We keep hearing the same thing from steel erectors and fabrication shops: they need a portable drilling machine that clamps itself to the workpiece by magnet, and drills and taps big holes in beams and plate that can't go to a drill press. I want one in our range, at about 2,000 a year. It should cut holes up to 75 mm across and 50 mm deep with annular cutters, which have 19.05 mm Weldon shanks and 8 mm pilot pins. It must also take drills and taps on Morse taper 3. One person carries it, so keep it under 22 kg. It has to stand on a 120 mm wide flange.

For the big cutters we need 50 Nm at the spindle at 250 rpm or more. Small ones want at least 450 rpm. Supply is a normal 230 V single-phase socket, and it must draw less than 10 A. Give it at least 140 mm of head travel. On clean 25 mm plate it must stay put under 2 kN of thrust. The operator should get 1,500 N of feed with no more than 250 N of hand force, working from either side. The slug has to come out by itself, and the machine should carry at least a quarter of a litre of cutting oil, with no pump to look after.

It will live among chips, oil and knocks. The cutter needs shielding. The motor must not run unless the magnet is really holding, it must stop if the hold is lost, and it must never start again by itself. Aim for a factory cost of 450 euros.

# The design

**Staying on the plate**

The thrust decides the stand. A 75 mm cutter needs 37.5 mm in front of the magnet, so I put the spindle 54 mm ahead of the magnet's front edge. That leaves 16.5 mm between them. With a magnet 200 mm long, 2 kN of thrust tries to tip the machine about the rear edge with a lever of 254 mm, while the hold acts at 100 mm. The magnet must therefore pull at least 2,000 × 254 / 100 = 5.1 kN.

I make it 200 × 100 × 50 mm, from low-carbon steel, with two potted coils round 62 mm poles. The same area spread over the full 120 mm flange would be only 167 mm long. It would need slightly more pull, and leave no margin for placing it. The sole has 6,040 mm² of pole and 7,280 mm² of rim. At 2 T in the poles and 1.66 T in the rim, that gives 6,040 × 1.59 + 7,280 × 1.10, or about 17.6 kN. The steel is then close to saturation, so I treat this as an upper figure until it is tested. The hold goes with the power, so threaded holes in the magnet's sides take rings for a safety strap. Rings and strap are not in the model yet, and have to be added to the product.

A reed sensor in each pole closes only while flux passes through the work. Thrust lifts the front pole first, so a reed in the rear pole alone would notice the tipping last. The front reed stands 20 mm off its pole's centre, where its leads come up inside the housing.

The magnet's switch has a second pole for the motor's supply. From it the motor relays are fed through both reeds in series, and through a lockout relay on the control board. The motor buttons latch, so without this relay a hold that is lost and regained would restart the spindle. It pulls in only with both reeds closed and both buttons out, then holds itself in until the hold or the supply fails. The board in the model is still bare: its relays and their circuit must be drawn, and checked for what a welded contact would do, before release.

**Two speeds from a light motor**

50 Nm at 250 rpm is 1.3 kW. An induction motor of that power weighs over 10 kg by itself, half the allowance. A bought universal motor of 1,800 W has a field and armature of 2.1 kg together, so I take that. The 1,800 W are what it draws. At about 20,000 rpm they would give 0.86 Nm without losses, and I size the gears for that.

One fixed ratio cannot serve both ends of the range: even without losses 50 Nm needs at least 58 to 1, and 450 rpm allows at most 44 to 1. So there are two gears. The motor's 10 teeth drive a wheel of 58. Then a sliding double gear meshes at 13/53 or 21/45, and 13/39 drives the spindle. The totals are 70.9 and 37.3, which give 61 Nm at 282 rpm, or 536 rpm, before losses. Both middle pairs add up to 66 teeth of module 1, so they share a centre distance of 33 mm.

The low pinion carries 767 N at its pitch circle, or 846 N square to its flanks. I raise the lower bearing of its shaft on a boss 20 mm taller than its neighbour's, right under the pinion. Without that rise the bending moment from this tooth force would double, from 8.3 to 16.5 Nm. Gears and shafts are case-hardened 16MnCr5. The needle bearings run straight on the shafts.

The spindle is 42CrMo4, with a Morse 3 bore. A 6006 ball bearing at its nose takes the thrust, and a second ball bearing stands 102.5 mm higher. The removable arbor carries the 19.06 mm cutter bore.

**A feed the hand can feel**

A leadscrew of 4 mm pitch would need 41 turns for the travel and would hide the moment of breakthrough. A rack with a 14-tooth pinion of module 1.5 moves the head 66 mm a turn, so the 165 mm of travel takes 2.5 turns. The middle of each grip turns at a radius of 121 mm. A feed of 1,500 N then takes 1,500 × 10.5 / 121 = 130 N, plus friction.

The pinion has a hexagon socket at both ends. The three-arm capstan plugs into either, locked by a ball that a push button releases. At 250 N on one grip, the 12 mm arm sees 250 × 106 / 170 = 156 MPa where it leaves the hub, which suits 42CrMo4, with a yield point of about 900 MPa when quenched and tempered at this size.

For the guide I weigh ball rails against a dovetail. Rails would take a large bite out of 450 euros, dislike chips, and still need a brake to hold the head up. An extruded aluminium dovetail between two brass bars does both jobs. One bar is screwed down. The other floats 0.15 mm under shoulder screws, and five grub screws press it against the slide, so friction holds the head. At the top of its travel, 157 mm of the 226 mm slide is still between the bars. A stop screw meets a lug on the housing at each end.

**Oil, slug and chips**

A 0.3 litre bottle hung behind the top of the housing feeds oil by gravity. The hose clip on the head stays 32 mm below the bottle's floor even with the head right up. The oil enters the turning arbor through a stationary ring with two O-rings. Inside the arbor, the cutter's pilot lifts a sprung ejector off its seat, which opens the flow. At breakthrough the spring drives the ejector down, throws out the slug and shuts the oil off. Its 68 mm stroke covers a 50 mm cut and 18 mm of pilot lead.

A bent steel guard is screwed to an aluminium channel, which slides at the front of the gearbox. Sprung balls hold it at any height over 174 mm of travel.

**What the volume and the weight ask for**

Housing, gearbox case and gear plate are die-cast in A380. In grey iron with the same walls each would weigh 2.7 times as much, and the mass limit has no room for that. If a housing tool costs 60,000 euros, 10,000 machines carry 6 euros each, far less than milling the part from solid. In return the castings need draft, 0.6 mm of stock on machined faces, and side openings that slides can form.

The motor housing, cap and covers are moulded in flame-retardant glass-filled nylon. Panels, guard, brackets and control plate are cut from steel sheet. The slide and guard channel are extruded and cut to length. Shafts, hub and arms are turned. I buy the motor set, coils, bearings, seals, switches, speed controller, cable chain and screws.

**Putting it together**

Coils and sensors go into the magnet, the housing goes on with four M8 screws, and the control board and guide bars follow. At 2 kN of thrust the two front screws share 2,000 × 246 / 165 = 3.0 kN.

The head is built on the bench: seal, spindle and bearings into the case, then the gears with their fork, then the complete motor on its gear plate. Two dowels line the plate up with the case. The slide is screwed on behind, and the head is lowered between the bars from above. Then I set the gib, hang the cable chain, and fit the pinion, control plate and panels. Handles, bottle, arbor, guard and capstan come last.

**Check against the brief**

- 75 mm holes, 50 mm deep: met for room, with 16.5 mm to the magnet and 68 mm of ejector stroke.
- Weldon 19.05 mm, 8 mm pilots and Morse 3: met, with a 19.06 mm bore, a 10 mm passage for the pilot and a Morse 3 bore in the spindle.
- Under 22 kg: met, 19.9 kg.
- 120 mm flange: met, the magnet is 100 mm wide.
- 50 Nm at 250 rpm: **missed** at rated power. If the motor turns 70 % of what it draws into work, the spindle gets 0.7 × 61 = 43 Nm at 282 rpm, less the losses in the gears. It needs a stronger motor, or proof that this one bears the overload. The 1,309 W at the spindle take 1,309 / 0.7 = 1,870 W from the socket before gear losses, and 10 A leave at most 2,300 − 90 = 2,210 W for the motor. The model still has the 1,800 W motor.
- 450 rpm: met, 536 rpm.
- Under 10 A: met at rated power, 1,890 W / 230 V = 8.2 A, and still under 10 A down to a power factor of 0.83.
- Travel of 140 mm: met, 165 mm.
- Hold under 2 kN: to be tested; 5.1 kN is needed and about 17.6 kN estimated.
- 250 N of hand force: 130 N without friction; I expect about 190 N with it, to be tested with the gib set tight enough to hold the head.
- Either side: met, the pinion has a socket at each end.
- Slug and oil: 0.3 litres, met; slug ejection is to be tested with real cutters.
- Cutter shielded: met; the guard reaches the plate with the arbor up to 112 mm above it.
- Chips, oil and knocks: not shown. The control plate has a gasket, but the side panels need a seal that the model lacks; splash and drop tests must follow.
- Motor stops when the hold is lost: to be tested. The relays drop out when either reed opens, and the front pole, which lifts first when thrust tips the machine, has its own. The stop must pass its test before release.
- Never restarts by itself: not shown until the relay circuit is drawn. It is planned so that after a lost hold or a power cut the lockout relay stays out until both motor buttons are out, and only a new press starts the spindle. The overload trip resets only when the motor is switched off. Both go through the same test as the stop.
- 450 euros: not costed. A parts list priced from quotes is needed before release. The dovetail, the castings and the bought motor set serve this target.

Two weak spots remain in the gears. I estimate about 135 MPa in the gear shafts with their notches, and 1,250 MPa on the low-gear flanks, both at 61 Nm on the spindle. There is no slip clutch, only an electronic overload trip, so a stall and a life test have to prove them.

design.py (build123d, millimetres) builds the pieces and their assembly, and ends with product, the parts list, where each made piece names the folder of its shop programs. Its other words: bodies: what moves as one, the first standing still; joins: how the copies of a body hold; joints: a tree, each at 0 in the pose drawn; after: joints that move first; holds_by: the pair that keeps a setting, or hand, or load; stops: copies that meet at the end of a range; loops: pins that close a linkage; couples: gears, screws, belts and cables; followers: pushed along until they touch; springs: their two ends; cables: drawn only; order: each copy with the way it comes from, and how far; show: about six seconds of the product at work; comes_out: pulls right out; yearly: how many are made in a year; spec: the ratings, loads, sizes and flows of such a product; lead: screwed in along its way; tolerances: datums, sizes and fits that matter, by piece. Part 1 of 4:

FILE: design.py
"""Magnetic drilling and tapping machine: 75 mm capacity, two gears, Morse 3 spindle."""
import math
from functools import cache

from build123d import *


SUB, CUT_TO = Mode.SUBTRACT, Mode.INTERSECT
BASE = (Align.CENTER, Align.CENTER, Align.MIN)
HANG = (Align.CENTER, Align.CENTER, Align.MAX)
SIDES = (-1, 1)
UP, DOWN, FRONT, REAR, NEAR, FAR = (0, 0, 1), (0, 0, -1), (-1, 0, 0), (1, 0, 0), (0, -1, 0), (0, 1, 0)
PITCH = {3: 0.5, 4: 0.7, 5: 0.8, 6: 1, 8: 1.25, 10: 1.5}
DRAFT, STOCK = 1, 0.6  # degrees on cast and moulded walls; machining stock on castings


def polar(radius, angle, centre=(0, 0)):
    return centre[0] + radius * math.cos(math.radians(angle)), centre[1] + radius * math.sin(math.radians(angle))


def bearing_of(a, b):
    """The direction from a to b, in degrees."""
    return math.degrees(math.atan2(b[1] - a[1], b[0] - a[0]))


def slope(angle):
    return math.tan(math.radians(angle))


# Magnet: origin in the middle of its sole
MAGNET_L, MAGNET_W, MAGNET_H, MAGNET_X = 200, 100, 50, 64
COIL_X, COIL_OD, POLE_D, COIL_DEEP = 48, 90, 62, 32
LEAD_X, LEAD_D = 10, 8
SENSOR_D, SENSOR_L, SENSOR_SPOTS = 6, 32, [(COIL_X, 0), (-32, 12)]  # a reed in each pole closes only while flux passes through the work; the front one stands where its leads come up behind the housing's front wall
STRAP_HOLES = [(6, 40), (4, 29), (4, 21)]  # thread, height

# Housing: origin at the foot of the guide face
HOUSING_W, HOUSING_H, HOUSING_L, COLUMN_T = 92, 380, 149, 22
FRONT_FOOT, REAR_FOOT = (-19, 9), (164, 28)  # reach, height
FOOT_X, FOOT_Y, FOOT_FILLET = (-9, 156), 38, 2.3
PINION_X, PINION_Z, BARREL_R, BUSH_D = 28, 257, 22, 32
BACK_ARC = [(HOUSING_L, 85), (110, 180), (60, 247)]
NECK_ARC = [(43, 277), (27.5, 314), (COLUMN_T, 360)]
ROOM = [(22, -8), (145, -8), (144, 85), (135.5, 112), (128.5, 116), (66.5, 223.5), (64, 233), (57, 242.5), (48.5, 246), (42, 240.5), (35, 237), (24.4, 235.5)]
CHANNEL_W, CHANNEL_X, REBATE_W, LEDGE_X = 58, 18, 81, 10.3
CHAIN_FLOOR, CHAIN_TOP, WALL_AT, ROOM_DRAFT = 22, 231, (29, 250), 0.55  # the channel is deeper where the cable chain runs, and the wall behind it stands further back
BLIND_BOSS, BLIND_BOSS_D = (134, 14), 30
HANDLE_W, HANDLE_AT, HANDLE_TILT, HANDLE_L, HANDLE_H, HANDLE_BAR = 28, (75, 314), 27.5, 102, 29.5, 8
HANDLE_ROOT = [(51, 293), (43, 293), (34, 284), (20, 290), (20, 324), (45, HANDLE_AT[1])]
HANDLE_ROOM = [(15, 287), (31, 287), (41, 296.5), (82, 297.5), (82, 306), (74, 310), (44, 310.5), (24, 318), (15, 319)]
KNEE_POCKET = [(55, 294.5), (74, 285), (79, 294.5)]  # cored from the far side
INSERT_FROM, INSERT_SCREWS, INSERT_DROP, INSERT_WALL = 16, (33, 78), 17, 3
PANEL_FOOT = [(55, 224), (47, 225.5), (17, 215), (17, 41), (22, 36), (121, 36), (134, 78)]
PANEL_CROWN, PANEL_Y, PANEL_T = (93, 165), HOUSING_W / 2, 1.21
PANEL_SCREWS = [(26.5, 45.5), (117.5, 45.5), (52.5, 217.5), (26.5, 211.5)]
WINDOW = [(33, 44), (108, 44), (125, 78), (106, 124), (85, 163), (62, 202), (48, 209), (33, 203)]
WINDOW_R, LINER_GAP, LINER_T = 6, 0.6, 0.5
GLAND_Z, REAR_X = 38, 148.5
INNER_GLAND_AT = (20, 191)  # the motor cable's way through the front wall
EARTH_AT = (-21, 30)

# Controls, on the sloping back
CONTROL_AT, CONTROL_TILT, CONTROL_L, CONTROL_W, CONTROL_T = (102, 174), 60, 112, 72, 1.52
CONTROL_SCREWS = [(x * 31, y * 51) for x in SIDES for y in SIDES]
CONTROL_OPENING, GASKET_T, GASKET_SQUEEZE = (57, 94), 1, 0.2
MAGNET_BUTTON, MAGNET_BUTTON_D = (-9, 8.5), 25
FORWARD_BUTTON, REVERSE_BUTTON, BUTTON_D = (-14, -22), (14, -22), 19  # each latches: one press starts the motor, the next opens its relay's coil and leaves the magnet on
EARTH_STUD = (-6, -38.5)
POWER_LAMP, MAGNET_LAMP, LAMP_D = (-19, 34), (-1, 34), 10
LOAD_BAR_AT, LOAD_BAR, LOAD_BAR_PITCH, PANE, PANE_T = (18, 18), (10, 25.4), 36, (21, 46), 0.5
BOARD_W, BOARD_L, BOARD_T, BOARD_Z, STANDOFF = 70, 130, 2, 112, 8
BOARD_SCREWS = [(x * 21, y * 60) for x in SIDES for y in SIDES]
TERMINAL_PITCH, HEADER_PITCH, HEADER_AT, SENSOR_AT = 7.5, 2.5, (-10, 61), (-30.5, 50)  # first pins
MAINS_AT, SWITCH_AT, COILS_AT, MOTOR_AT = ((-3.75, -59), 0), ((-29, -25.5), -90), ((-29, -0.5), -90), ((29, -48), 90)  # first poles, and the way that the others follow

# Slide and guides
SLIDE_Z, SLIDE_L, SLIDE_FACE, SLIDE_BACK, BAND_X, BAND_W = 138, 226, -8, -0.75, -11.5, 48
DOVETAIL_ROOT, DOVETAIL_X, DOVETAIL_ANGLE, RIB_IN = 22, 9.6, 30, 14.5
BAR_L, BAR_Y, BAR_SCREWS = 352, 34, (20, 64, 176, 288, 332)
GIB_SHOULDER, GIB_FLOAT = 5, 0.15  # the far bar floats on shoulder screws, so the gib screws alone set the drag
GIB_GAP, GIB_PAD, GIB_SCREWS = 0.5, 3, [(5, 66 + 76 * k) for k in range(5)]  # on the far side
RACK_W, RACK_H, RACK_L, RACK_SCREWS = 12, 20, 221.5, [17 + 62.5 * k for k in range(4)]
FEED_M, FEED_Z, FEED_SHIFT = 1.5, 14, 0.5
RACK_LINE = PINION_X - FEED_M * (FEED_Z / 2 + FEED_SHIFT)
FEED_DOWN, FEED_UP = 30, 135
STOP_Y, STOP_Z, STOP_D, STOP_RIB = -15.5, 7, 8, -8.5  # the stop screw, and the wider rib of the slide that holds it
CABLE_AT, CABLE_SLOT, BUSH_HOLE, CABLE_LIP, HEAD_EARTH_AT = (10.25, 212), 11.1, 10, (6, 9.5), (4.3, 19.3)  # the lip shuts the cable's groove off from the rack
BUSH_TAIL = (9, 4.5)  # diameter and end of the cable bush's tail, which a tie squeezes onto the cable

# Cable chain, in the channel under the rack
CHAIN_W, CHAIN_WALL, CHAIN_R, CHAIN_END, CHAIN_HOLE = 10, 1.5, 15, 20, 16
CHAIN_X, CHAIN_MIDDLE, CHAIN_Z, CHAIN_SCREW_X, CHAIN_DROP = 11.3, 8, 146, 3, 23
CHAIN_Y = (CHAIN_MIDDLE - CHAIN_R, CHAIN_MIDDLE + CHAIN_R)  # its moving and its fixed leg

# Capstan
PINION_HALF, HEX_AF, HEX_DEEP, LOCK_AT, BALL_D = 55, 12, 19, 21, 4
HUB_D, HUB_FACE_D, HUB_L, HUB_NOSE, RELEASE_D, STEM_D, RELEASE_TRAVEL = 46, 27, 29, 26, 13, 6, 3
ARM_ANGLE, ARM_TILT, ARM_Z, ARM_D, ARM_END = 81, 15, 11, 12, 158
ARM_SEAT, ARM_SOCKET, ARM_M, ARM_PITCH, ARM_THREAD = 14, 11.8, 10, 1, 9.5  # the full shank stands in a reamed socket, which takes the bending
ARM_AF, ARM_FLATS = 10, (40, 52.7)  # for a spanner
GRIP_FROM, GRIP_L, GRIP_D, GRIP_FLUTES = 89, 73, (17, 22), 6

# Folding handle
LINK_PIVOT, LINK_STOP, LINK_L, LINK_W, LINK_T = (133, 111.5), (127, 122.5), 61, 15, 3.42
LINK_Y, HANDLE_BAR_D, GLAND_AF = 50.1, 15, 27  # the links' outer faces

# Coolant bottle: origin under the neck; its outline as it hangs on the machine
BOTTLE_AT, BOTTLE_TILT, BOTTLE_W, BOTTLE_WALL = (51.5, 439.5), 10, 84, 2
BOTTLE_X, BOTTLE_Z = 27.5, 365
BOTTLE = [(BOTTLE_X, 400), (BOTTLE_X, 430), polar(-34, -BOTTLE_TILT, BOTTLE_AT), polar(30, -BOTTLE_TILT, BOTTLE_AT), (93.5, 394.5), (74.5, BOTTLE_Z), (46, BOTTLE_Z), (31.5, 372.5)]
NECK_D, NECK_H, CAP_D, CAP_H, CAP_ROOF = 40, 14, 47, 15, 13.1
NECK_PITCH, NECK_TURNS, NECK_THREAD, CAP_THREAD = 4, 1.5, (39.4, 42.2, 5.5), (43.6, 41.05, 3.25)  # threads as root and tip diameter and first height
BRACKET_Y, BRACKET_W, BRACKET_T, BRACKET_TAIL, BRACKET_SCREW_X, BRACKET_DROP, BRACKET_HOLES, NUT_HEAD = 32, 16, 1.52, 5, 16, 27, (-10, -21), 1
TAP_AT, TAP_LEAN = (55, 27), 12

# Gearbox: origin on the spindle's axis, in the joint face under the gear plate
SPINDLE_X, JOINT_Z, MOTOR_OFFSET = -90, 287, 20
CASE = [(STOCK, -37, 69, 50, 34, 10), (-61, -36, 68, 49, 33, 9), (-93, -33.5, 48, 33.5, 33, 24), (-95, -28, 47, 28, 27, 20), (-131, -27, 30, 27.5, 26, 26)]  # z, front, rear, half width, radii
CASE_ROOM = [(2, -33.5, 66, 46, 30, 11), (-60, -32.7, 65.2, 45, 29, 10), (-88.5, -30.5, 46.5, 31.2, 28.5, 18)]
NOSE_D, NOSE_TOP, NOSE_Z, SEAT_Z, SEAL_Z, BOSS_Z, UPPER_W = 65.2, -90, -190, -170, -86.2, -71, 8
PAD_X, PAD_Z, PAD_Y, PAD_HALF, PAD_SCREWS = SLIDE_FACE - SPINDLE_X, -124, 36.5, HOUSING_W / 2 + 1, (-22, -66, -112)
CLIP_X, CLIP_Z = 76, -89  # a clip on the pad's far flank holds the coolant hose clear of the guard
CASE_SCREWS = [(x, y * s) for x, y in ((-31.5, 38.5), (71, 39)) for s in SIDES]
DOWELS = [(74.5, 30.5 * s) for s in SIDES]
WEB_Y = (22.6, 25.8)  # the webs stand back from the cone that runs down into the nose
FIN_X, FIN_T, FIN_Z = -44.35, 12, (-175, -55)
PLATE_T, RIB_TOP, MOTOR_SEAT_Z = 10, 19, 14
RAM_HOLE = 18  # a press sleeve reaches the inner ring of the armature's bearing through the plate
SPIGOT_H, SPIGOT_PLAY = 2.5, 0.06  # lugs on the ribs centre the motor housing

# Gears, as (module, teeth, shift, pressure angle)
MOTOR_PINION, FIRST_WHEEL = (0.8, 10, 0.3, 25), (0.8, 58, -0.3, 25)
LOW_PINION, LOW_WHEEL, HIGH_PINION, HIGH_WHEEL = (1, 13, 0.5, 25), (1, 53, -0.5, 25), (1, 21, 0, 25), (1, 45, 0, 25)
FINAL_PINION, SPINDLE_GEAR = (1.5, 13, 0.5, 25), (1.5, 39, -0.5, 25)
FEED_PINION = (FEED_M, FEED_Z, FEED_SHIFT, 20)
BACKLASH, TOPPING = 0.06, 0.15  # in modules; a shifted pinion is topped, to keep a land on its tips
FIRST_FACE, LOW_FACE, HIGH_FACE, FINAL_FACE, GROOVE, SHIFT = 9, 10, 6, 19.5, 3, 17


def centres(a, b):
    return a[0] * (a[1] + b[1]) / 2


MOTOR = (MOTOR_OFFSET, 0)
SHAFT_A = polar(centres(MOTOR_PINION, FIRST_WHEEL), -45, MOTOR)
_a, _b, _c = math.hypot(*SHAFT_A), centres(FINAL_PINION, SPINDLE_GEAR), centres(LOW_PINION, LOW_WHEEL)
SHAFT_B = polar(_b, bearing_of((0, 0), SHAFT_A) + math.degrees(math.acos((_a**2 + _b**2 - _c**2) / (2 * _a * _b))))
SHAFT_Z, SHAFT_L, JOURNAL, SHOULDER, LOW_Z, WHEEL_Z = -81, 91, 11, 79.8, 32, 69  # heights on the shafts count up from the first of these
NEEDLE, PINION_NEEDLE = (10, 14, 10), (14, 20, 12)  # bore, outside, width: HK1010, and HK1412 beside the final pinion
FIRST_RISE = 20  # the first shaft's lower bearing stands on a taller boss, right under its pinion
ROD, ROD_D, ROD_L, ROD_Z = (11, 34), 6, 85, -77
FORK_T, FORK_H, FORK_WEB, FORK_R = 2.66, 23, 6.5, 2.5
FORK_Z = SHAFT_Z + LOW_Z + LOW_FACE + (GROOVE - FORK_T) / 2
SELECTOR_X, SELECTOR_Y, SELECTOR_Z, DETENT_X, DETENT_Z = 24, 51, FORK_Z + FORK_H / 2, -4.5, FORK_Z + SHIFT

# Spindle and arbor: Morse taper 3 to DIN 228, Weldon bore 19.05
MORSE_D, MORSE_RATE, MORSE_DEEP, MORSE_HOLE, SLOT_W, SLOT = 23.825, 1 / 19.922, 84, 20.241, 7.9, (78, 105)
DRIFT_W = SLOT_W + 0.3
SPINDLE_Z, SPINDLE_L, SPINDLE_SEAT, GEAR_Z, GEAR_L = 91, 146.5, 12, 125, 18
ARBOR_Z, ARBOR_D, ARBOR_HEAD, WELDON, WELDON_DEEP, GRUB_Z = 38, 38, 24, 19.06, 30, 10
GAUGE = SPINDLE_Z - ARBOR_Z
RING_D, RING_BORE, RING_L, RING_PORT, O_RINGS = 44, 32, 27, 9.5, (3.3, 15.7)
EJECTOR_D, EJECTOR_BORE, EJECTOR_TOP, EJECTOR_TRAVEL = 12, 12.5, 125, 68
STAY_ANGLE, STAY_Z, STAY_R, STAY_H, STAY_D, NIPPLE_ANGLE, STAY_RIBS = 90, 22.3, 39, 38.5, 5, 135, (-182, -158)

# Motor: origin on its axis, in the lower rim of its housing
MOTOR_L, MOTOR_W, MOTOR_R, MOTOR_H, MOTOR_WALL, POST = 88, 90, 22, 102, 3, 31.5
POSTS = [(x * POST, y * POST) for x in SIDES for y in SIDES]
BADGE, BADGE_Z, BADGE_CORNER = (33, 85), 49.5, 8
BOX_W, BOX_H, BOX_X, BOX_SCREWS, COVER_T = 44, 98, 53.5, [(y * 17.5, z) for y in SIDES for z in (64, 93.5)], 2.5  # all four screws stand above the slide
FIELD_D, FIELD_Z, FIELD_SCREW, TOP_BEARING_Z, SLEEVE_SEAT = 78, (34, 76), 32, 124, 28.6
FIELD_SEAT, FIELD_RIB, FIELD_RIB_T = FIELD_D - 0.08, 13, 2.8  # eight ribs grip the stack, in line with the top bearing
BAFFLE_Z, BAFFLE_T, FAN_EYE = 17, 1.5, 60
BAFFLE_GATE = 39.8  # a flat on the rim keeps the gate's vestige off the housing
BRUSH_SCREWS = [(x * 13, y * 32) for x in SIDES for y in SIDES]
BRUSH_Z, BRUSH_BACK, BRUSH_SCREW_Z = 111, 37, 121.5  # a brush is drawn out through its window once this screw is undone
CAP_TOP, CAP_WALL, CAP_SEAT = 152.5, 2.5, 112
LID_W, LID_H, LID_SCREW_Z = 41, 23.5, 99  # brush cover
LID_GATE = LID_SCREW_Z - MOTOR_H - 4  # a flat on the tab's end keeps the gate's vestige off the housing
DIAL_D, DIAL_Y, DIAL_Z, DIAL_T, CONTROLLER_SCREWS = 30, -24.5, 144.3, 5, [(25 * s, 6) for s in SIDES]

# Guard: origin on the channel's front face, at its lower end
GUARD_X, GUARD_Z, GUARD_H, GUARD_T, GUARD_W, GUARD_L, GUARD_R = -144, 100, 129, 1.52, 112, 99, 5
GUARD_FLAT, GUARD_WING = 36, 12  # the flat that lies on the channel; degrees by which the front sweeps back
GUARD_EDGE = [(21, GUARD_H), (71, 62), (89, 62), (GUARD_L, 53)]  # back from the channel's face, height
RAIL_L, RAIL_W, RAIL_H, RAIL_WEB, RAIL_WALL, RAIL_SCREWS = 312, 32, 12, 4.5, 2.3, (10, 122, 308)
SUPPORT_T, SUPPORT_W, SUPPORT_SCREWS, SUPPORT_PLUNGERS = 4.76, 26.6, (-25, 25), (-41, 0, 41)


# ---------------------------------------------------------------- features that many pieces share
def hole(at, along, d, depth, **more):
    """A drilled hole; more may give tap, tap_depth, countersink, ream or the drill's point angle."""
    return dict(at=list(at), along=list(along), d=d, depth=depth, **more)


def tapped(at, along, m, length, **more):
    pitch = more.get("pitch") or PITCH[m]
    core = m - pitch if m != 8 else 6.8
    return hole(at, along, round(core, 1), round(length + 1.5 * pitch + 0.3 * core + 0.2, 1), tap=m, tap_depth=length, **more)


def bores(holes):
    """The room that these holes take, threads at their major diameter."""
    rooms = []
    for h in holes:
        r, tip = h["d"] / 2, h["d"] / 2 / slope(h.get("angle", 118) / 2)
        wide, end = (h["tap"] / 2, h["tap_depth"]) if "tap" in h else (h["ream"] / 2, h["depth"] - tip - 0.5) if "ream" in h else (r, h["depth"] - tip)
        mouth = h.get("countersink", 2 * wide) / 2
        points = [(0, -1), (mouth, -1), (mouth, 0), (wide, mouth - wide), (wide, end), (r, end), (r, h["depth"] - tip), (0, h["depth"])]
        rooms.append(Plane(h["at"], z_dir=h["along"]).location * turned([(2 * x, z) for x, z in points], closed=True))
    return rooms


def turned(outside, inside=None, closed=False):
    """A solid about z from (diameter, z) points, upward; inside is its bore."""
    points = outside if closed else [*outside, *(inside or [(0, outside[0][1]), (0, outside[-1][1])])[::-1]]
    points = [p for p, q in zip(points, [points[-1], *points]) if math.dist(p, q) > 1e-6]
    with BuildPart() as part:
        with BuildSketch(Plane.XZ):
            Polygon(*[(d / 2, z) for d, z in points], align=None)
        revolve(axis=Axis.Z)
    return part.part


def steps(*rows, start=0, edge=0.5):
    """(diameter, z) points of cylinders (diameter, top), with chamfers on their free corners; edge < 0 for a bore."""
    points, way = [], math.copysign(1, edge)
    for k, (d, top) in enumerate(rows):
        free = [not 0 <= j < len(rows) or (d - rows[j][0]) * way > 2.5 * abs(edge) for j in (k - 1, k + 1)]
        points += [(d - 2 * edge, start), (d, start + abs(edge))] if free[0] else [(d, start)]
        points += [(d, top - abs(edge)), (d - 2 * edge, top)] if free[1] else [(d, top)]
        start = top
    return points


def ring(outer, inner, low, high):
    return turned([(outer, low), (outer, high)], [(inner, low), (inner, high)])


def side(y=0):
    """The plane of the side view, x and z, facing the viewer."""
    return Plane.XZ.offset(-y)


def end_on(x):
    """The plane across the machine, y and z, facing the rear."""
    return Plane.YZ.offset(x)


def plug(plane, outline, depth, draft=DRAFT):
    """An outline on a plane, drawn out by depth (either way) and narrowing as it goes."""
    with BuildPart() as part:
        for face in outline.faces():
            face = plane * (face if face.normal_at().Z > 0 else -face)
            extrude(face if depth > 0 else -face, amount=abs(depth), taper=draft)
    return part.part


def oblong(u0, u1, v0, v1, r=0):
    with BuildSketch() as sketch:
        with Locations(((u0 + u1) / 2, (v0 + v1) / 2)):
            RectangleRounded(abs(u1 - u0), abs(v1 - v0), r) if r else Rectangle(abs(u1 - u0), abs(v1 - v0))
    return sketch.sketch


def discs(d, spots=((0, 0),)):
    with BuildSketch() as sketch:
        with Locations(*spots):
            Circle(d / 2)
    return sketch.sketch


def shape(points, r=0):
    with BuildSketch() as sketch:
        with BuildLine():
            Polyline(*points, close=True)
        make_face()
        if r:
            fillet(sketch.vertices(), r)
    return sketch.sketch


def across(outline, half):
    """A side outline drawn out to both sides, without draft."""
    with BuildPart() as part:
        extrude(side() * outline, amount=half, both=True)
    return part.part


def tip_d(gear):
    m, z, shift, _ = gear
    return m * (z + 2 + 2 * shift - 2 * TOPPING * (shift > 0))


def tooth_gaps(gear, low, high):
    """What a hob takes from a blank: involute gaps, with a tooth on +x."""
    m, z, shift, angle = gear
    base, root, tip = m * z / 2 * math.cos(math.radians(angle)), m * (z / 2 - 1.25 + shift), tip_d(gear) / 2 + 0.05
    involute = lambda a: math.degrees(math.tan(a) - a)
    half = lambda r: 180 / z - math.degrees((math.pi / 2 + 2 * shift * slope(angle) - BACKLASH) / z) - involute(math.radians(angle)) + involute(math.acos(min(base / r, 1)))
    foot = max(base, root + 0.25 * m)
    with BuildSketch() as gap:
        with BuildLine():
            for s in SIDES:
                flank = [polar(r, s * half(r)) for r in (foot, (foot + tip) / 2, tip)]
                Line(polar(root, s * half(foot) * 0.7), flank[0])
                ThreePointArc(*flank)
                Line(flank[2], (tip + m, 0))
            Line(*[polar(root, s * half(foot) * 0.7) for s in SIDES])
        make_face()
    with BuildPart() as gaps:
        with BuildSketch(Plane.XY.offset(low)):
            with PolarLocations(0, z, start_angle=180 / z):
                add(gap.sketch)
        extrude(amount=high - low)
    return gaps.part


def keyway(width, length, middle, floor):
    """A round-ended seat for a parallel key, on the +x side of a shaft."""
    with BuildPart() as seat:
        with BuildSketch(end_on(floor)):
            with Locations((0, middle)):
                SlotOverall(length, width, rotation=90)
        extrude(amount=10)
    return seat.part


def hub_keyway(width, reach):
    return plug(Plane.XY.offset(-1), oblong(0, reach, -width / 2, width / 2), 40, 0)


# ---------------------------------------------------------------- stand
HALF = HOUSING_W / 2
HANDLE = Pos(*HANDLE_AT) * Rot(0, 0, -HANDLE_TILT)  # along the carrying handle, in the side view

CONTROL = Plane((CONTROL_AT[0], 0, CONTROL_AT[1]), x_dir=FAR, z_dir=(math.sin(math.radians(CONTROL_TILT)), 0, math.cos(math.radians(CONTROL_TILT))))
BOARD = Plane((WALL_AT[0] - (WALL_AT[1] - BOARD_Z) * slope(ROOM_DRAFT), 0, BOARD_Z), x_dir=FAR, z_dir=(1, 0, -slope(ROOM_DRAFT)))
FEET = [(x, s * FOOT_Y, foot[1]) for x, foot in zip(FOOT_X, (FRONT_FOOT, REAR_FOOT)) for s in SIDES]
STOP_LUGS = (SLIDE_Z - MAGNET_H + STOP_Z - FEED_DOWN - STOP_D / 2, SLIDE_Z - MAGNET_H + STOP_Z + FEED_UP + STOP_D / 2)

BAR_Z = HOUSING_H - BAR_L


def on_handle(u, v):
    return tuple((HANDLE * Pos(u, v)).position)[:2]


def on(plane, x, y, z=0):
    return tuple(plane.from_local_coords((x, y, z)))


MAGNET_TOP_HOLES = [tapped((x - MAGNET_X, y, MAGNET_H), DOWN, 8, 13) for x, y, _ in FEET] + [hole((s * LEAD_X, 0, MAGNET_H), DOWN, LEAD_D, 23) for s in SIDES]
MAGNET_TOP_HOLES += [hole((x, y, MAGNET_H), DOWN, SENSOR_D + 0.2, SENSOR_L + 2) for x, y in SENSOR_SPOTS]
MAGNET_SIDE_HOLES = [tapped((0, s * MAGNET_W / 2, z), (0, -s, 0), m, 2 * m) for s in SIDES for m, z in STRAP_HOLES]


def make_magnet():
    with BuildPart() as magnet:
        Box(MAGNET_L, MAGNET_W, MAGNET_H, align=BASE)
        with Locations(*[(s * COIL_X, 0, 0) for s in SIDES]):
            add(ring(COIL_OD, POLE_D, 0, COIL_DEEP), mode=SUB)
        add(bores(MAGNET_TOP_HOLES + MAGNET_SIDE_HOLES), mode=SUB)
    return magnet.part


def panel_outline(grow=0):
    with BuildSketch() as outline:
        with BuildLine():
            Polyline(*PANEL_FOOT)
            ThreePointArc(PANEL_FOOT[-1], PANEL_CROWN, PANEL_FOOT[0])
        make_face()
        fillet(outline.vertices(), 3)
        if grow:
            offset(amount=grow)
    return outline.sketch


@cache
def housing_cores():
    """What the three slides of the die leave hollow, by the way they draw out."""
    floor, seats = Plane.XY.offset(ROOM[0][1]), end_on(LEDGE_X - 1)
    with BuildPart() as room:
        add(across(shape(ROOM), HALF))
        add(plug(floor, oblong(0, 200, -42, 42), 260, ROOM_DRAFT), mode=CUT_TO)
        add(plug(Plane.XY.offset(WALL_AT[1]), oblong(10, WALL_AT[0], -34, 34), -260, ROOM_DRAFT), mode=SUB)
        add([plug(floor, discs(9.5, [(x, y)]), z + 10, 0.7) for x, y, z in FEET] + [plug(floor, oblong(4, 18.5, s * 33, s * 42, 2), 23.5) for s in SIDES])
    with BuildSketch() as hollow:  # behind the slide, round the pinion and up the neck
        with BuildLine():
            low, high = (PINION_X, PINION_Z - 16.5), polar(16.5, 35, (PINION_X, PINION_Z))
            ThreePointArc(low, polar(16.5, -30, (PINION_X, PINION_Z)), high)
            Polyline(high, (32, 287), (23.5, 312), (CHANNEL_X, 340), (CHANNEL_X, 400), (-30, 400), (-30, -10), (CHANNEL_X, -10), (CHANNEL_X, low[1] - 0.5), low)
        make_face()
    pads = sorted([(0, BAR_Z - 7), (PINION_Z - 20, PINION_Z + 20), (HOUSING_H - 6.5, 400), *[(BAR_Z + z - 4, BAR_Z + z + 4) for z in BAR_SCREWS]])
    trough = plug(end_on(-30), oblong(-CHANNEL_W / 2 - 0.7, CHANNEL_W / 2 + 0.7, -20, 420), 80)
    with BuildPart() as channel:
        add(trough)
        add([plug(seats, oblong(0.8 - REBATE_W / 2, REBATE_W / 2 - 0.8, a[1], b[0], 2), 35) for a, b in zip(pads, pads[1:])])  # the guide bars lie on the pads between
        add(across(hollow.sketch, HALF), mode=CUT_TO)
        add(trough & across(shape([(0, -10), (CHAIN_FLOOR, -10), (CHAIN_FLOOR, CHAIN_TOP), (0, CHAIN_TOP + 2)]), HALF))
        add(plug(end_on(RACK_LINE), oblong(-RACK_W / 2 - 2.5, RACK_W / 2 + 2.5, CHAIN_TOP - 5, 400), FEED_M + 1))  # clears the rack's teeth
        add(plug(end_on(-3), oblong(-REBATE_W / 2 + 0.5, REBATE_W / 2 - 0.5, BAR_Z - 8, 420, 5), LEDGE_X + 2.5))
        add(plug(end_on(-30), oblong(-REBATE_W / 2 + 0.5, REBATE_W / 2 - 0.5, BAR_Z - 8, 420, 5), 27, 0))
        add(plug(seats, discs(3.9, [(s * BAR_Y, BAR_Z + z) for s in SIDES for z in BAR_SCREWS]), 9, 2))
        add(across(shape(HANDLE_ROOM), HALF) & plug(end_on(10), oblong(-10.5, 10.5, 270, 330), 80))
        for x, lug in ((CHAIN_FLOOR, oblong(STOP_Y - 3.5, STOP_Y + 2, STOP_LUGS[0] - 25, STOP_LUGS[0])), (CHANNEL_X, oblong(-30, -9, STOP_LUGS[1], STOP_LUGS[1] + 6))):  # the lugs that end the feed
            add(plug(end_on(x), lug, LEDGE_X + 0.5 - x), mode=SUB)
        add(plug(end_on(CHAIN_FLOOR), oblong(CHAIN_Y[1] - 6, CHANNEL_W / 2 + 1, CHAIN_Z - 2, CHAIN_Z + CHAIN_END + 2), CHAIN_X + CHAIN_W - CHAIN_FLOOR), mode=SUB)  # seat of the chain's fixed end
    with BuildPart() as back:
        for half_w, half_l, deep in ((CONTROL_W / 2 + 4, CONTROL_L / 2 + 5, 0), (CONTROL_OPENING[0] / 2, CONTROL_OPENING[1] / 2, 6.5)):  # the control plate's recess, and the opening in it
            sight = oblong(-half_w, half_w, on(CONTROL, 0, -half_l)[2], on(CONTROL, 0, half_l)[2], 3)
            add(plug(end_on(170), sight, -120).split(CONTROL.offset(-deep)))
        add(plug(end_on(170), oblong(-30, 30, -20, 64, 5), REAR_X - 170))  # between the rear feet
    return {"-Z": room.part, "-X": channel.part, "+X": back.part}


@cache
def housing_casting():
    stock = STOCK + HALF * slope(DRAFT)
    with BuildSketch() as outline:
        with BuildLine():
            Polyline(NECK_ARC[-1], (COLUMN_T, HOUSING_H + stock), (-stock, HOUSING_H + stock), (-stock, FRONT_FOOT[1] + stock), (FRONT_FOOT[0], FRONT_FOOT[1] + stock),
                     (FRONT_FOOT[0], -stock), (REAR_FOOT[0], -stock), (REAR_FOOT[0], REAR_FOOT[1] + stock), (HOUSING_L, REAR_FOOT[1] + stock), BACK_ARC[0])
            ThreePointArc(*BACK_ARC)
            barrel = [polar(BARREL_R + 1, a, (PINION_X, PINION_Z)) for a in (-15, 15)]
            Line(BACK_ARC[-1], barrel[0])
            ThreePointArc(*barrel, NECK_ARC[0])
            ThreePointArc(*NECK_ARC)
        make_face()
        fillet(outline.vertices().filter_by(lambda v: v.X > COLUMN_T - 1 and BACK_ARC[0][1] - 1 < v.Y < HOUSING_H), 8)
    grip = shape([*HANDLE_ROOT, HANDLE_AT, *(on_handle(*p) for p in ((HANDLE_L, 0), (HANDLE_L, -HANDLE_BAR), (INSERT_FROM, -HANDLE_BAR), (INSERT_FROM, -HANDLE_H)))])
    with BuildPart() as casting:
        add(plug(side(), outline.sketch, HALF))
        fillet(casting.faces().sort_by(Axis.Y)[0].edges().filter_by(lambda e: e.center().X > COLUMN_T - 2 and REAR_FOOT[1] + 5 < e.center().Z < HOUSING_H), 3)
        with BuildPart() as handle:
            add(plug(side(), grip, HANDLE_W / 2, 2))
            fillet(handle.faces().sort_by(Axis.Y)[0].edges().filter_by(lambda e: e.center().X > 55 and e.center().Z > HANDLE_AT[1] - 26), 4)
            add(plug(side(), HANDLE * oblong(INSERT_FROM - 2, HANDLE_L - 12, -HANDLE_BAR + 2, -INSERT_DROP - 6, 3), 2.5, 2))
            add(plug(side(), HANDLE * discs(10, [(u, -INSERT_DROP) for u in INSERT_SCREWS]), HANDLE_W / 2 - INSERT_WALL - 0.3, 2))
            add(plug(side(-HANDLE_W / 2), HANDLE * discs(3.2, [(u, -INSERT_DROP) for u in INSERT_SCREWS]), -12, 1.5), mode=SUB)
        add(plug(side(-HALF), panel_outline(3.5), PANEL_T, 15))
        add(plug(side(-HALF), discs(BLIND_BOSS_D, [BLIND_BOSS]) & oblong(0, 200, 0, 60), 1.5, 15))
        add(plug(side(-PANEL_Y - 2), panel_outline(0.5), -2, 3), mode=SUB)
        add(plug(side(-PANEL_Y), shape(WINDOW, WINDOW_R), -12, 3), mode=SUB)
        add(plug(side(-HALF), discs(BUSH_D - 1, [(PINION_X, PINION_Z)]), -19), mode=SUB)
        mirror(about=Plane.XZ)
        add(plug(side(HALF), discs(11, GIB_SCREWS), -GIB_PAD, 3))
        add([*housing_cores().values(), plug(side(HANDLE_W / 2), shape(KNEE_POCKET, 1.5), HANDLE_W - 4, 1.5)], mode=SUB)
    return casting.part


HOUSING_FRONT_HOLES = [tapped((LEDGE_X, s * BAR_Y, BAR_Z + z), REAR, 5, 8.3) for s in SIDES for z in BAR_SCREWS]
HOUSING_HOLES = [
    *[tapped((x, s * PANEL_Y, z), (0, -s, 0), 4, 10) for s in SIDES for x, z in PANEL_SCREWS],
    *[tapped((x, HALF + GIB_PAD, z), NEAR, 6, 11) for x, z in GIB_SCREWS],
    *[tapped(on(CONTROL, *p), -CONTROL.z_dir, 4, 9) for p in CONTROL_SCREWS],
    *[tapped(on(BOARD, *p, -7), BOARD.z_dir, 3, 9) for p in BOARD_SCREWS],
    *[tapped((on_handle(u, -INSERT_DROP)[0], -11, on_handle(u, -INSERT_DROP)[1]), FAR, 4, 24) for u in INSERT_SCREWS],
    *[tapped((x, s * HALF, z), (0, -s, 0), m, 12.5) for s in SIDES for (x, z), m in ((LINK_PIVOT, 6), (LINK_STOP, 5))],
    *[tapped((BRACKET_SCREW_X, s * BRACKET_Y, HOUSING_H), DOWN, 4, 9) for s in SIDES],
    tapped((REAR_X, 0, GLAND_Z), FRONT, 20, 9, pitch=1.5),
    tapped(on(BOARD, INNER_GLAND_AT[0], INNER_GLAND_AT[1] - BOARD_Z, -7), BOARD.z_dir, 12, 11, pitch=1.5),
    tapped((CHAIN_FLOOR, *EARTH_AT), REAR, 4, 7),
    tapped((CHAIN_X + CHAIN_W, CHAIN_Y[1], CHAIN_Z + CHAIN_HOLE), REAR, 3, 8),
]


def make_housing():
    with BuildPart() as housing:
        add(housing_casting())
        Box(400, 200, 5, align=HANG, mode=SUB)  # the base
        add([across(oblong(-30, 0, FRONT_FOOT[1], 400, FOOT_FILLET), 50), across(oblong(-30, 30, HOUSING_H, 400), 50)], mode=SUB)  # feet, guide face and top
        add(across(oblong(HOUSING_L + 0.5, 170, REAR_FOOT[1], 32), 50), mode=SUB)  # tops of the rear feet
        add(plug(end_on(-1), oblong(-REBATE_W / 2, REBATE_W / 2 + GIB_GAP, BAR_Z - 8.5, 420, 5), LEDGE_X + 1, 0), mode=SUB)  # seats of the guide bars
        add(across(discs(BUSH_D, [(PINION_X, PINION_Z)]), 50), mode=SUB)
        add(bores(HOUSING_FRONT_HOLES + HOUSING_HOLES), mode=SUB)
    return housing.part


# ---------------------------------------------------------------- gearbox castings
def case_outline(front, rear, half, r_front, r_rear):
    with BuildSketch() as outline:
        add(oblong(front, rear, -half, half))
        fillet(outline.vertices().group_by(Axis.X)[0], r_front)
        fillet(outline.vertices().group_by(Axis.X)[-1], r_rear)
    return outline.sketch


def case_loft(rows):
    with BuildPart() as body:
        loft([Pos(0, 0, z) * case_outline(*row) for z, *row in rows], ruled=True)
    return body.part


DRIFT_WINDOW = (SPINDLE_Z - JOINT_Z + SLOT[0] - 2, SPINDLE_Z - JOINT_Z + SLOT[1] + 4.5)  # it overruns the spindle's slot, so the drift bears on steel only
FIN_MIDDLE = sum(FIN_Z) / 2
FIRST_BOSS_Z = BOSS_Z + FIRST_RISE
SHAFT_BOSSES = [(SHAFT_A, FIRST_BOSS_Z, NEEDLE), (SHAFT_B, BOSS_Z, PINION_NEEDLE)]  # place, top, bearing
CLIP_SEAT = Plane((CLIP_X, PAD_HALF - (STOCK - CLIP_Z) * slope(DRAFT), CLIP_Z), x_dir=REAR, z_dir=(0, 1, -slope(DRAFT)))  # on the pad's drafted flank


@cache
def case_windows():
    """Openings that the side slides of the die form: for the drift, and for the selector's screw."""
    drift = oblong(-5, 5, *DRIFT_WINDOW, 3)
    slot = oblong(SELECTOR_X - 3.9, SELECTOR_X + 3.9, SELECTOR_Z - 3.65, SELECTOR_Z + SHIFT + 3.65, 3.6)
    return plug(side(-50), drift, -29), plug(side(50), drift, 29), plug(side(SELECTOR_Y), slot, 8, 1.5)


def case_relief():
    """The hollow behind the pad, clear of the slide's band, and the cored leads of its screws."""
    screws, pad, depth = [(s * PAD_Y, z) for s in SIDES for z in PAD_SCREWS], end_on(PAD_X + STOCK), 70.5 - PAD_X - STOCK
    with BuildSketch() as relief:
        add([oblong(-25, 25, -140, 10), oblong(-42.3, 42.3, -140, -6.5)])
        add([oblong(y - math.copysign(6, y), 2 * y, z - 6, z + 6, 5.5) for y, z in screws], mode=SUB)
        add(oblong(37.5, 60, CLIP_Z - 4.5, CLIP_Z + 4.5, 2), mode=SUB)  # boss for the hose clip's screw
    bosses = [plug(end_on(70), oblong(y - math.copysign(4.6, y), 2 * y, -12.5, 0), 5.4, 2) for _, y in CASE_SCREWS[2:]]
    return [plug(pad, relief.sketch, depth, 2) - bosses, plug(pad, discs(4.8, screws), depth, 2)]


@cache
def case_casting():
    top, bosses, fin = Plane.XY.offset(STOCK), Plane.XY.offset(BOSS_Z + STOCK), end_on(FIN_X)
    with BuildPart() as casting:
        add(case_loft(CASE))
        add(plug(top, discs(13, CASE_SCREWS[:2]), -14, 4))
        with BuildPart():  # the pad for the slide, and the two webs that tie it to the nose
            add(plug(top, oblong(64.5, 95, -PAD_HALF, PAD_HALF, 2), PAD_Z - STOCK))
            add([plug(Plane.XY.offset(-60), oblong(7, 69, s * 19, s * WEB_Y[1]), -82, 0.55) for s in SIDES])
            add([across(oblong(36, 140, -180, PAD_Z, 24), 50), across(shape([(45, -131.5), (5, -141), (5, -150), (45, -150)]), 50)], mode=SUB)  # their arched underside
            split(bisect_by=end_on(PAD_X + STOCK), keep=Keep.BOTTOM)
        add(case_relief(), mode=SUB)
        add(plug(Plane.XY.offset(-145), oblong(23.2, 67.4, -WEB_Y[0], WEB_Y[0]), 52.5, 0.55), mode=SUB)  # between the webs
        add(plug(Plane.XY.offset(NOSE_TOP), discs(NOSE_D), NOSE_Z - STOCK - NOSE_TOP, 0.55))
        with BuildPart():  # the fin that carries the guard
            add(plug(end_on(-31), oblong(-3, 3, *FIN_Z, 2), FIN_X + 31, 2))
            add(plug(end_on(-30), discs(FIN_T, [(0, FIN_MIDDLE + z) for z in SUPPORT_SCREWS + SUPPORT_PLUNGERS]), FIN_X + 30, 2))
        add([plug(fin, discs(d, [(0, FIN_MIDDLE + z) for z in spots]), deep, 2) for d, deep, spots in ((4, 11.5, SUPPORT_SCREWS), (6.2, 10.5, SUPPORT_PLUNGERS))], mode=SUB)
        add(plug(side(47), oblong(DETENT_X - 6.5, 36, -58, -2, 4), 47 - SELECTOR_Y, 10))  # the selector's pad
        add([plug(side(30), oblong(s * 2.5, s * 7, *STAY_RIBS), -14) for s in SIDES])  # two ribs hold the coolant ring's stay
        with BuildPart(mode=SUB):
            add(case_loft(CASE_ROOM))
            add([plug(Plane.XY.offset(CASE_ROOM[-1][0]), discs(d + 9, [p]), z + STOCK - CASE_ROOM[-1][0], 1.5) for p, z, (_, d, _) in SHAFT_BOSSES], mode=SUB)
            for outline in (discs(54.5), discs(13, [ROD]), Rot(0, 0, bearing_of((0, 0), SHAFT_B)) * oblong(24, 32, -6, 6)):
                add(plug(Plane.XY.offset(CASE_ROOM[-1][0]), outline, BOSS_Z + STOCK - CASE_ROOM[-1][0], 1.5), mode=SUB)
            add(plug(Plane.XY.offset(CASE_ROOM[-1][0]), oblong(-8.5, 8.5, -40, 40), DRIFT_WINDOW[1] + 3 - CASE_ROOM[-1][0], 1.5), mode=SUB)  # roofs the drift windows
        add([plug(Plane.XY.offset(z + STOCK), discs(d - 0.8, [p]), BOSS_Z - 18 - z, 1.2) for p, z, (_, d, _) in SHAFT_BOSSES], mode=SUB)
        add([plug(bosses, discs(5.2, [ROD]), -10, 2), plug(top, discs(3.9, CASE_SCREWS), -9, 2)], mode=SUB)
        add(turned([(54.2, NOSE_Z - 1), (53.4, SEAT_Z - 0.5), (52.2, SEAT_Z - 0.5), (50.7, SEAL_Z - 5), (45.8, SEAL_Z + 1), (46.2, BOSS_Z - 1.5), (49, BOSS_Z + 1)]), mode=SUB)
        add(list(case_windows()), mode=SUB)
    return casting.part


NEEDLE_TIGHT = 0.02  # seat R6, for a needle bearing in light alloy
NEEDLE_D, NEEDLE_DEEP = NEEDLE[1] - NEEDLE_TIGHT, NEEDLE[2] + 1
NOSE_SEAT, UPPER_SEAT, MOTOR_SEAT = 54.99, 46.99, 27.99  # ball bearings 6006, 16005 and 6001
NOSE_GROOVE = (58, SEAT_Z - 16.15, SEAT_Z - 14)  # circlip DIN 472
SPOT_FACES = [(56, (0, 0), BOSS_Z), *[(30, p, z) for p, z, _ in SHAFT_BOSSES], (13, ROD, BOSS_Z)]
CASE_TOP_HOLES = [*[tapped((*p, 0), DOWN, 5, 8) for p in CASE_SCREWS], *[hole((*p, 0), DOWN, 3.8, 10, ream=4) for p in DOWELS]]
CASE_DEEP_HOLES = [hole((*ROD, BOSS_Z), DOWN, 5.8, 9, ream=ROD_D), *[hole((*p, z), DOWN, d - 0.5, wide + 1.5, ream=d - NEEDLE_TIGHT, angle=180) for p, z, (_, d, wide) in SHAFT_BOSSES]]
CASE_PAD_HOLES = [tapped((PAD_X, s * PAD_Y, z), FRONT, 6, 10.5) for s in SIDES for z in PAD_SCREWS]

CASE_HOLES = [*[tapped((FIN_X, 0, FIN_MIDDLE + z), REAR, 5, 8.5) for z in SUPPORT_SCREWS], tapped((DETENT_X, SELECTOR_Y, DETENT_Z), NEAR, 5, 7.5), tapped(CLIP_SEAT.origin, -CLIP_SEAT.z_dir, 4, 10)]

def make_gearbox_case():
    with BuildPart() as case:
        add(case_casting())
        Box(300, 200, 5, align=BASE, mode=SUB)  # joint face
        add(plug(end_on(PAD_X), oblong(-60, 60, -140, 10), 5, 0), mode=SUB)
        add([plug(Plane.XY.offset(z), discs(d, [p]), 1, 0) for d, p, z in SPOT_FACES], mode=SUB)
        add([ring(80, 0, NOSE_Z - 2, NOSE_Z), ring(NOSE_SEAT, 0, NOSE_Z, SEAT_Z), ring(UPPER_SEAT, 0, SEAT_Z, BOSS_Z), ring(NOSE_GROOVE[0], 0, *NOSE_GROOVE[1:])], mode=SUB)
        add(bores(CASE_TOP_HOLES + CASE_DEEP_HOLES + CASE_PAD_HOLES + CASE_HOLES), mode=SUB)
    return case.part


@cache
def plate_casting():
    with BuildSketch() as outline:
        add([case_outline(*CASE[0][1:]), discs(14, CASE_SCREWS[:2]), *[oblong(60, PAD_X - 1, s * 25.5, s * (HALF + 1), 3) for s in SIDES]])
    deck, under = Plane.XY.offset(PLATE_T), Plane.XY.offset(-STOCK)
    with BuildPart() as casting:
        add(plug(under, outline.sketch, PLATE_T + STOCK, 1.5))
        with BuildPart(mode=SUB):
            add(plug(under, case_outline(*CASE_ROOM[0][1:]), 6 + STOCK, 3))
            add(plug(Plane.XY.offset(6), discs(21, [SHAFT_A, SHAFT_B]), -6 - STOCK, 3), mode=SUB)
            add(plug(Plane.XY.offset(6), discs(13, [ROD]), -3.8, 3), mode=SUB)
        add([plug(deck, discs(21, [SHAFT_A, SHAFT_B]), 4.5, 3), plug(deck, discs(13, [ROD]), 3.5, 3)])
        add(plug(deck, discs(37, [MOTOR]), MOTOR_SEAT_Z + 8 - PLATE_T, 3))
        with Locations(MOTOR):  # the motor stands on posts and ribs, and blows out between them
            add(plug(deck, discs(14, POSTS), RIB_TOP - PLATE_T, 3))
            for turn, reach in ((0, MOTOR_L / 2), (90, MOTOR_W / 2), (180, MOTOR_L / 2), (270, MOTOR_W / 2)):
                for y in (-17.25, -5.75, 5.75, 17.25):
                    add(plug(deck, oblong(reach - 7, reach + 0.5, y - 2, y + 2), RIB_TOP - PLATE_T, 3), rotation=(0, 0, turn))
                    add(plug(Plane.XY.offset(RIB_TOP), oblong(reach - 6.3, reach - MOTOR_WALL + 0.5, y - 1.4, y + 1.4), SPIGOT_H, 3), rotation=(0, 0, turn))
            add(plug(Plane.XY.offset(RIB_TOP), discs(3.9, POSTS), -9, 2), mode=SUB)
            add(turned([(RAM_HOLE + 0.6, 0), (RAM_HOLE, MOTOR_SEAT_Z - 2), (22, MOTOR_SEAT_Z - 2), (22.2, MOTOR_SEAT_Z + 0.5), (26.6, MOTOR_SEAT_Z + 0.5), (27.2, MOTOR_SEAT_Z + 9)]), mode=SUB)
        add([plug(under, discs(12, [SHAFT_A, SHAFT_B]), 11, 3), plug(under, discs(5.4, [ROD]), 9.5, 3), plug(under, discs(6.1, CASE_SCREWS), PLATE_T + STOCK, 1.5)], mode=SUB)
        for s in SIDES:
            add(plug(deck, oblong(66, PAD_X - 4.5, s * 28.3, s * 33.5, 1.5), -3.5, 3), mode=SUB)
    return casting.part


POST_HOLES = [tapped((x + MOTOR_OFFSET, y, RIB_TOP), DOWN, 5, 9.3) for x, y in POSTS]
PLATE_HOLES = [
    *[hole((*p, 0), UP, 3.8, 8.5, ream=4.03) for p in DOWELS],
    hole((*ROD, 0), UP, 5.8, 11, ream=ROD_D + 0.1),  # the dowels alone locate the plate
]


def make_gear_plate():
    with BuildPart() as plate:
        add(plate_casting())
        Box(300, 200, 5, align=HANG, mode=SUB)
        add(plug(Plane.XY, discs(NEEDLE_D, [SHAFT_A, SHAFT_B]), NEEDLE_DEEP, 0), mode=SUB)
        add(plug(Plane.XY.offset(MOTOR_SEAT_Z), discs(MOTOR_SEAT, [MOTOR]), 10, 0), mode=SUB)
        with Locations((*MOTOR, RIB_TOP)):
            add(plug(Plane.XY, motor_outline() - motor_outline(MOTOR_WALL + SPIGOT_PLAY), SPIGOT_H, 0), mode=SUB)
        add(bores(PLATE_HOLES + POST_HOLES), mode=SUB)
    return plate.part


# ---------------------------------------------------------------- motor mouldings
def motor_outline(inset=0):
    return oblong(inset - MOTOR_L / 2, MOTOR_L / 2 - inset, inset - MOTOR_W / 2, MOTOR_W / 2 - inset, MOTOR_R - inset)


def motor_side(s, z):
    """The drafted flank of housing and cap at height z, facing out on side s."""
    return Plane((0, s * (MOTOR_W / 2 - z * slope(DRAFT)), z), x_dir=(-s, 0, 0), z_dir=(0, s, slope(DRAFT)))


def lid_outline(grow=0):
    with BuildSketch() as outline:
        add(oblong(-LID_W / 2 - grow, LID_W / 2 + grow, 0.2 - grow, LID_H + grow, 1.5))
        add(oblong(-4.5 - grow, 4.5 + grow, LID_SCREW_Z - MOTOR_H - 4.5 - grow, 6, 4.4))
    return outline.sketch


@cache
def motor_windows():
    """Openings that the mould's slides form: for the brushes and for the leads."""
    brush = oblong(-9.7, 9.7, MOTOR_H, MOTOR_H + 18)
    return plug(side(-30), brush, -14), plug(side(30), brush, 14), plug(end_on(BOX_X), oblong(-8, 8, 76, 86, 3), -16)


def make_motor_housing():
    deck, tower = MOTOR_H - MOTOR_WALL, TOP_BEARING_Z - 1
    under = Plane.XY.offset(deck)
    with BuildSketch() as badge:
        Rectangle(*BADGE)
        chamfer(badge.vertices(), BADGE_CORNER)
    with BuildPart() as housing:
        add(plug(Plane.XY, motor_outline(), MOTOR_H))
        add(plug(end_on(40), oblong(-BOX_W / 2, BOX_W / 2, 0, BOX_H, 2), BOX_X - 40))  # wiring box
        with BuildPart(mode=SUB):
            add(plug(end_on(BOX_X), oblong(2.5 - BOX_W / 2, BOX_W / 2 - 2.5, 2.5, BOX_H - 2.5), 44.2 - BOX_X))
            add([plug(end_on(44), oblong(y - 3.6, y + 3.6, z - 3.6, z + 3.6, 1.5), BOX_X - 44) for y, z in BOX_SCREWS], mode=SUB)
        with BuildPart(mode=SUB):
            add(plug(Plane.XY, motor_outline(MOTOR_WALL), deck))
            add(plug(under, discs(8.6, [(s * FIELD_SCREW, 0) for s in SIDES]), FIELD_Z[1] - deck), mode=SUB)
            add(plug(under, discs(6.5, BRUSH_SCREWS), -7), mode=SUB)
            for s in SIDES:
                add(plug(under, oblong(-3, 3, s * 32, s * 43), -3), mode=SUB)
            with PolarLocations(0, 4):
                for s in SIDES:
                    add(plug(under, oblong(34.5, 45, s * FIELD_RIB - FIELD_RIB_T / 2, s * FIELD_RIB + FIELD_RIB_T / 2), FIELD_Z[0] + 2 - deck, 0.5), mode=SUB)
            add(turned([(FIELD_D + 1.5, FIELD_Z[0] + 1), (FIELD_SEAT, FIELD_Z[0] + 5), (FIELD_SEAT, FIELD_Z[1])]))
        add(turned([(49, MOTOR_H), (48, tower + 3), (35, tower + 3), (34.5, TOP_BEARING_Z + 11.5)]))  # bridge for bearing 629 in its rubber sleeve
        add(turned([(43, deck - 1), (42, tower), (SLEEVE_SEAT + 0.25, tower), (SLEEVE_SEAT, TOP_BEARING_Z + 9), (18, TOP_BEARING_Z + 9), (17.8, TOP_BEARING_Z + 12)]), mode=SUB)
        add([plug(Plane.XY.offset(MOTOR_H), oblong(x * 25.5, x * 37.5, y * 8.5, y * 23.5, 4), -MOTOR_WALL, 2) for x in SIDES for y in SIDES], mode=SUB)  # air and leads
        add(list(motor_windows()), mode=SUB)
        for s in SIDES:
            add(plug(motor_side(s, BADGE_Z), badge.sketch, -0.7, 30), mode=SUB)
            add(plug(motor_side(s, MOTOR_H), lid_outline(0.3) & oblong(-6, 6, -10, 0.1), -2, 0), mode=SUB)
            add(plug(side(s * 42), discs(2.4, [(0, LID_SCREW_Z)]), s * 9.5, 0), mode=SUB)
        add(plug(Plane.XY.offset(MOTOR_H), discs(5.6, POSTS), -MOTOR_WALL), mode=SUB)
        add(plug(Plane.XY.offset(FIELD_Z[1]), discs(3.7, [(s * FIELD_SCREW, 0) for s in SIDES]), 23.5, 0.6), mode=SUB)
        add(plug(Plane.XY.offset(MOTOR_H), discs(2.4, BRUSH_SCREWS), -8.5, 0), mode=SUB)
        add(plug(end_on(BOX_X), discs(2.4, BOX_SCREWS), -8.5, 0), mode=SUB)
    return housing.part


def make_fan_baffle():
    """It leads the air into the fan's eye, and stands between the gear plate's posts and the field."""
    under, top = Plane.XY.offset(BAFFLE_Z), Plane.XY.offset(BAFFLE_Z + BAFFLE_T)
    with BuildPart() as baffle:
        add(plug(under, motor_outline(MOTOR_WALL + 0.6), BAFFLE_T))
        add(plug(under, discs(9.5, POSTS), -BAFFLE_Z, 0.6))
        add([plug(top, oblong(-6, 6, s * 36, s * 38), FIELD_Z[0] - BAFFLE_Z - BAFFLE_T, 0.6) for s in SIDES])
        add(plug(top, oblong(BAFFLE_GATE, MOTOR_L, -MOTOR_W, MOTOR_W), -BAFFLE_T), mode=SUB)
        add([plug(top, discs(FAN_EYE), -BAFFLE_T), plug(top, discs(6, POSTS), -BAFFLE_Z - BAFFLE_T, 0.6)], mode=SUB)
    return baffle.part


@cache
def cap_windows():
    """Openings that the mould's slides form, by the way they draw out."""
    cuts = {}
    for s, way in ((-1, "-"), (1, "+")):
        cuts[way + "X"] = [plug(end_on(s * 46), oblong(y - 1.1, y + 1.1, 114, 143), -s * 9) for y in range(-18, 19, 4) if y]
        cuts[way + "Y"] = [plug(side(s * 46), oblong(-LID_W / 2 - 0.3, LID_W / 2 + 0.3, 95, MOTOR_H + LID_H + 0.3, 1.8), s * 8, 0.5)]
    with BuildPart() as recess:  # for the thumb, round the speed dial
        loft([side(-43) * oblong(-19, 19, 134.5, 150.5), side(-36) * oblong(-12, 12, 142.5, 150)], ruled=True)
        add(plug(side(-37), oblong(-12.4, 12.4, DIAL_Z - 0.4, DIAL_Z + DIAL_T + 0.4), -6, 0.5))
    cuts["-Y"].append(recess.part)
    return cuts


def cap_room(wall):
    """The cap's outer shape, so far inside its skin."""
    top = Plane.XY.offset(CAP_TOP - wall)
    with BuildPart() as room:
        add(plug(Plane.XY.offset(MOTOR_H), motor_outline(MOTOR_H * slope(DRAFT) + wall), CAP_TOP - wall - MOTOR_H))
        if not wall:
            fillet(room.faces().sort_by(Axis.Z)[-1].edges(), 1.5)
        for x, y in POSTS:  # a notch for each screw
            r = 7.7 + wall
            add(plug(top, oblong(math.copysign(POST - r, x), 2 * x, math.copysign(POST - r, y), 2 * y, r), CAP_SEAT - CAP_TOP), mode=SUB)
    return room.part


def make_top_cap():
    roof = Plane.XY.offset(CAP_TOP - CAP_WALL)
    with BuildPart() as cap:
        add(cap_room(0))
        with BuildPart(mode=SUB):
            add(cap_room(CAP_WALL))
            add(plug(Plane.XY.offset(CAP_SEAT - CAP_WALL), discs(12.4, POSTS), MOTOR_H + CAP_WALL - CAP_SEAT), mode=SUB)
            add(plug(roof, discs(6.5, CONTROLLER_SCREWS), -9), mode=SUB)
            with BuildPart(mode=SUB):  # the wall behind the thumb recess
                loft([Plane.XY.offset(z) * shape([(-w, -43), (w, -43), (v, y), (-v, y)]) for z, w, v, y in ((131.5, 22, 20, -41.5), (140.5, 22.5, 13.5, -33.7), (151, 23, 13.8, -33.4))], ruled=True)
        add(plug(Plane.XY.offset(MOTOR_H), discs(5.8, POSTS), 11), mode=SUB)
        add(plug(roof.offset(-9), discs(2.4, CONTROLLER_SCREWS), 9, 0), mode=SUB)
        add([cut for cuts in cap_windows().values() for cut in cuts], mode=SUB)
    return cap.part


LID_SLOTS = [(x * 10.3, 6.5 + 3.7 * k) for x in SIDES for k in range(4)]
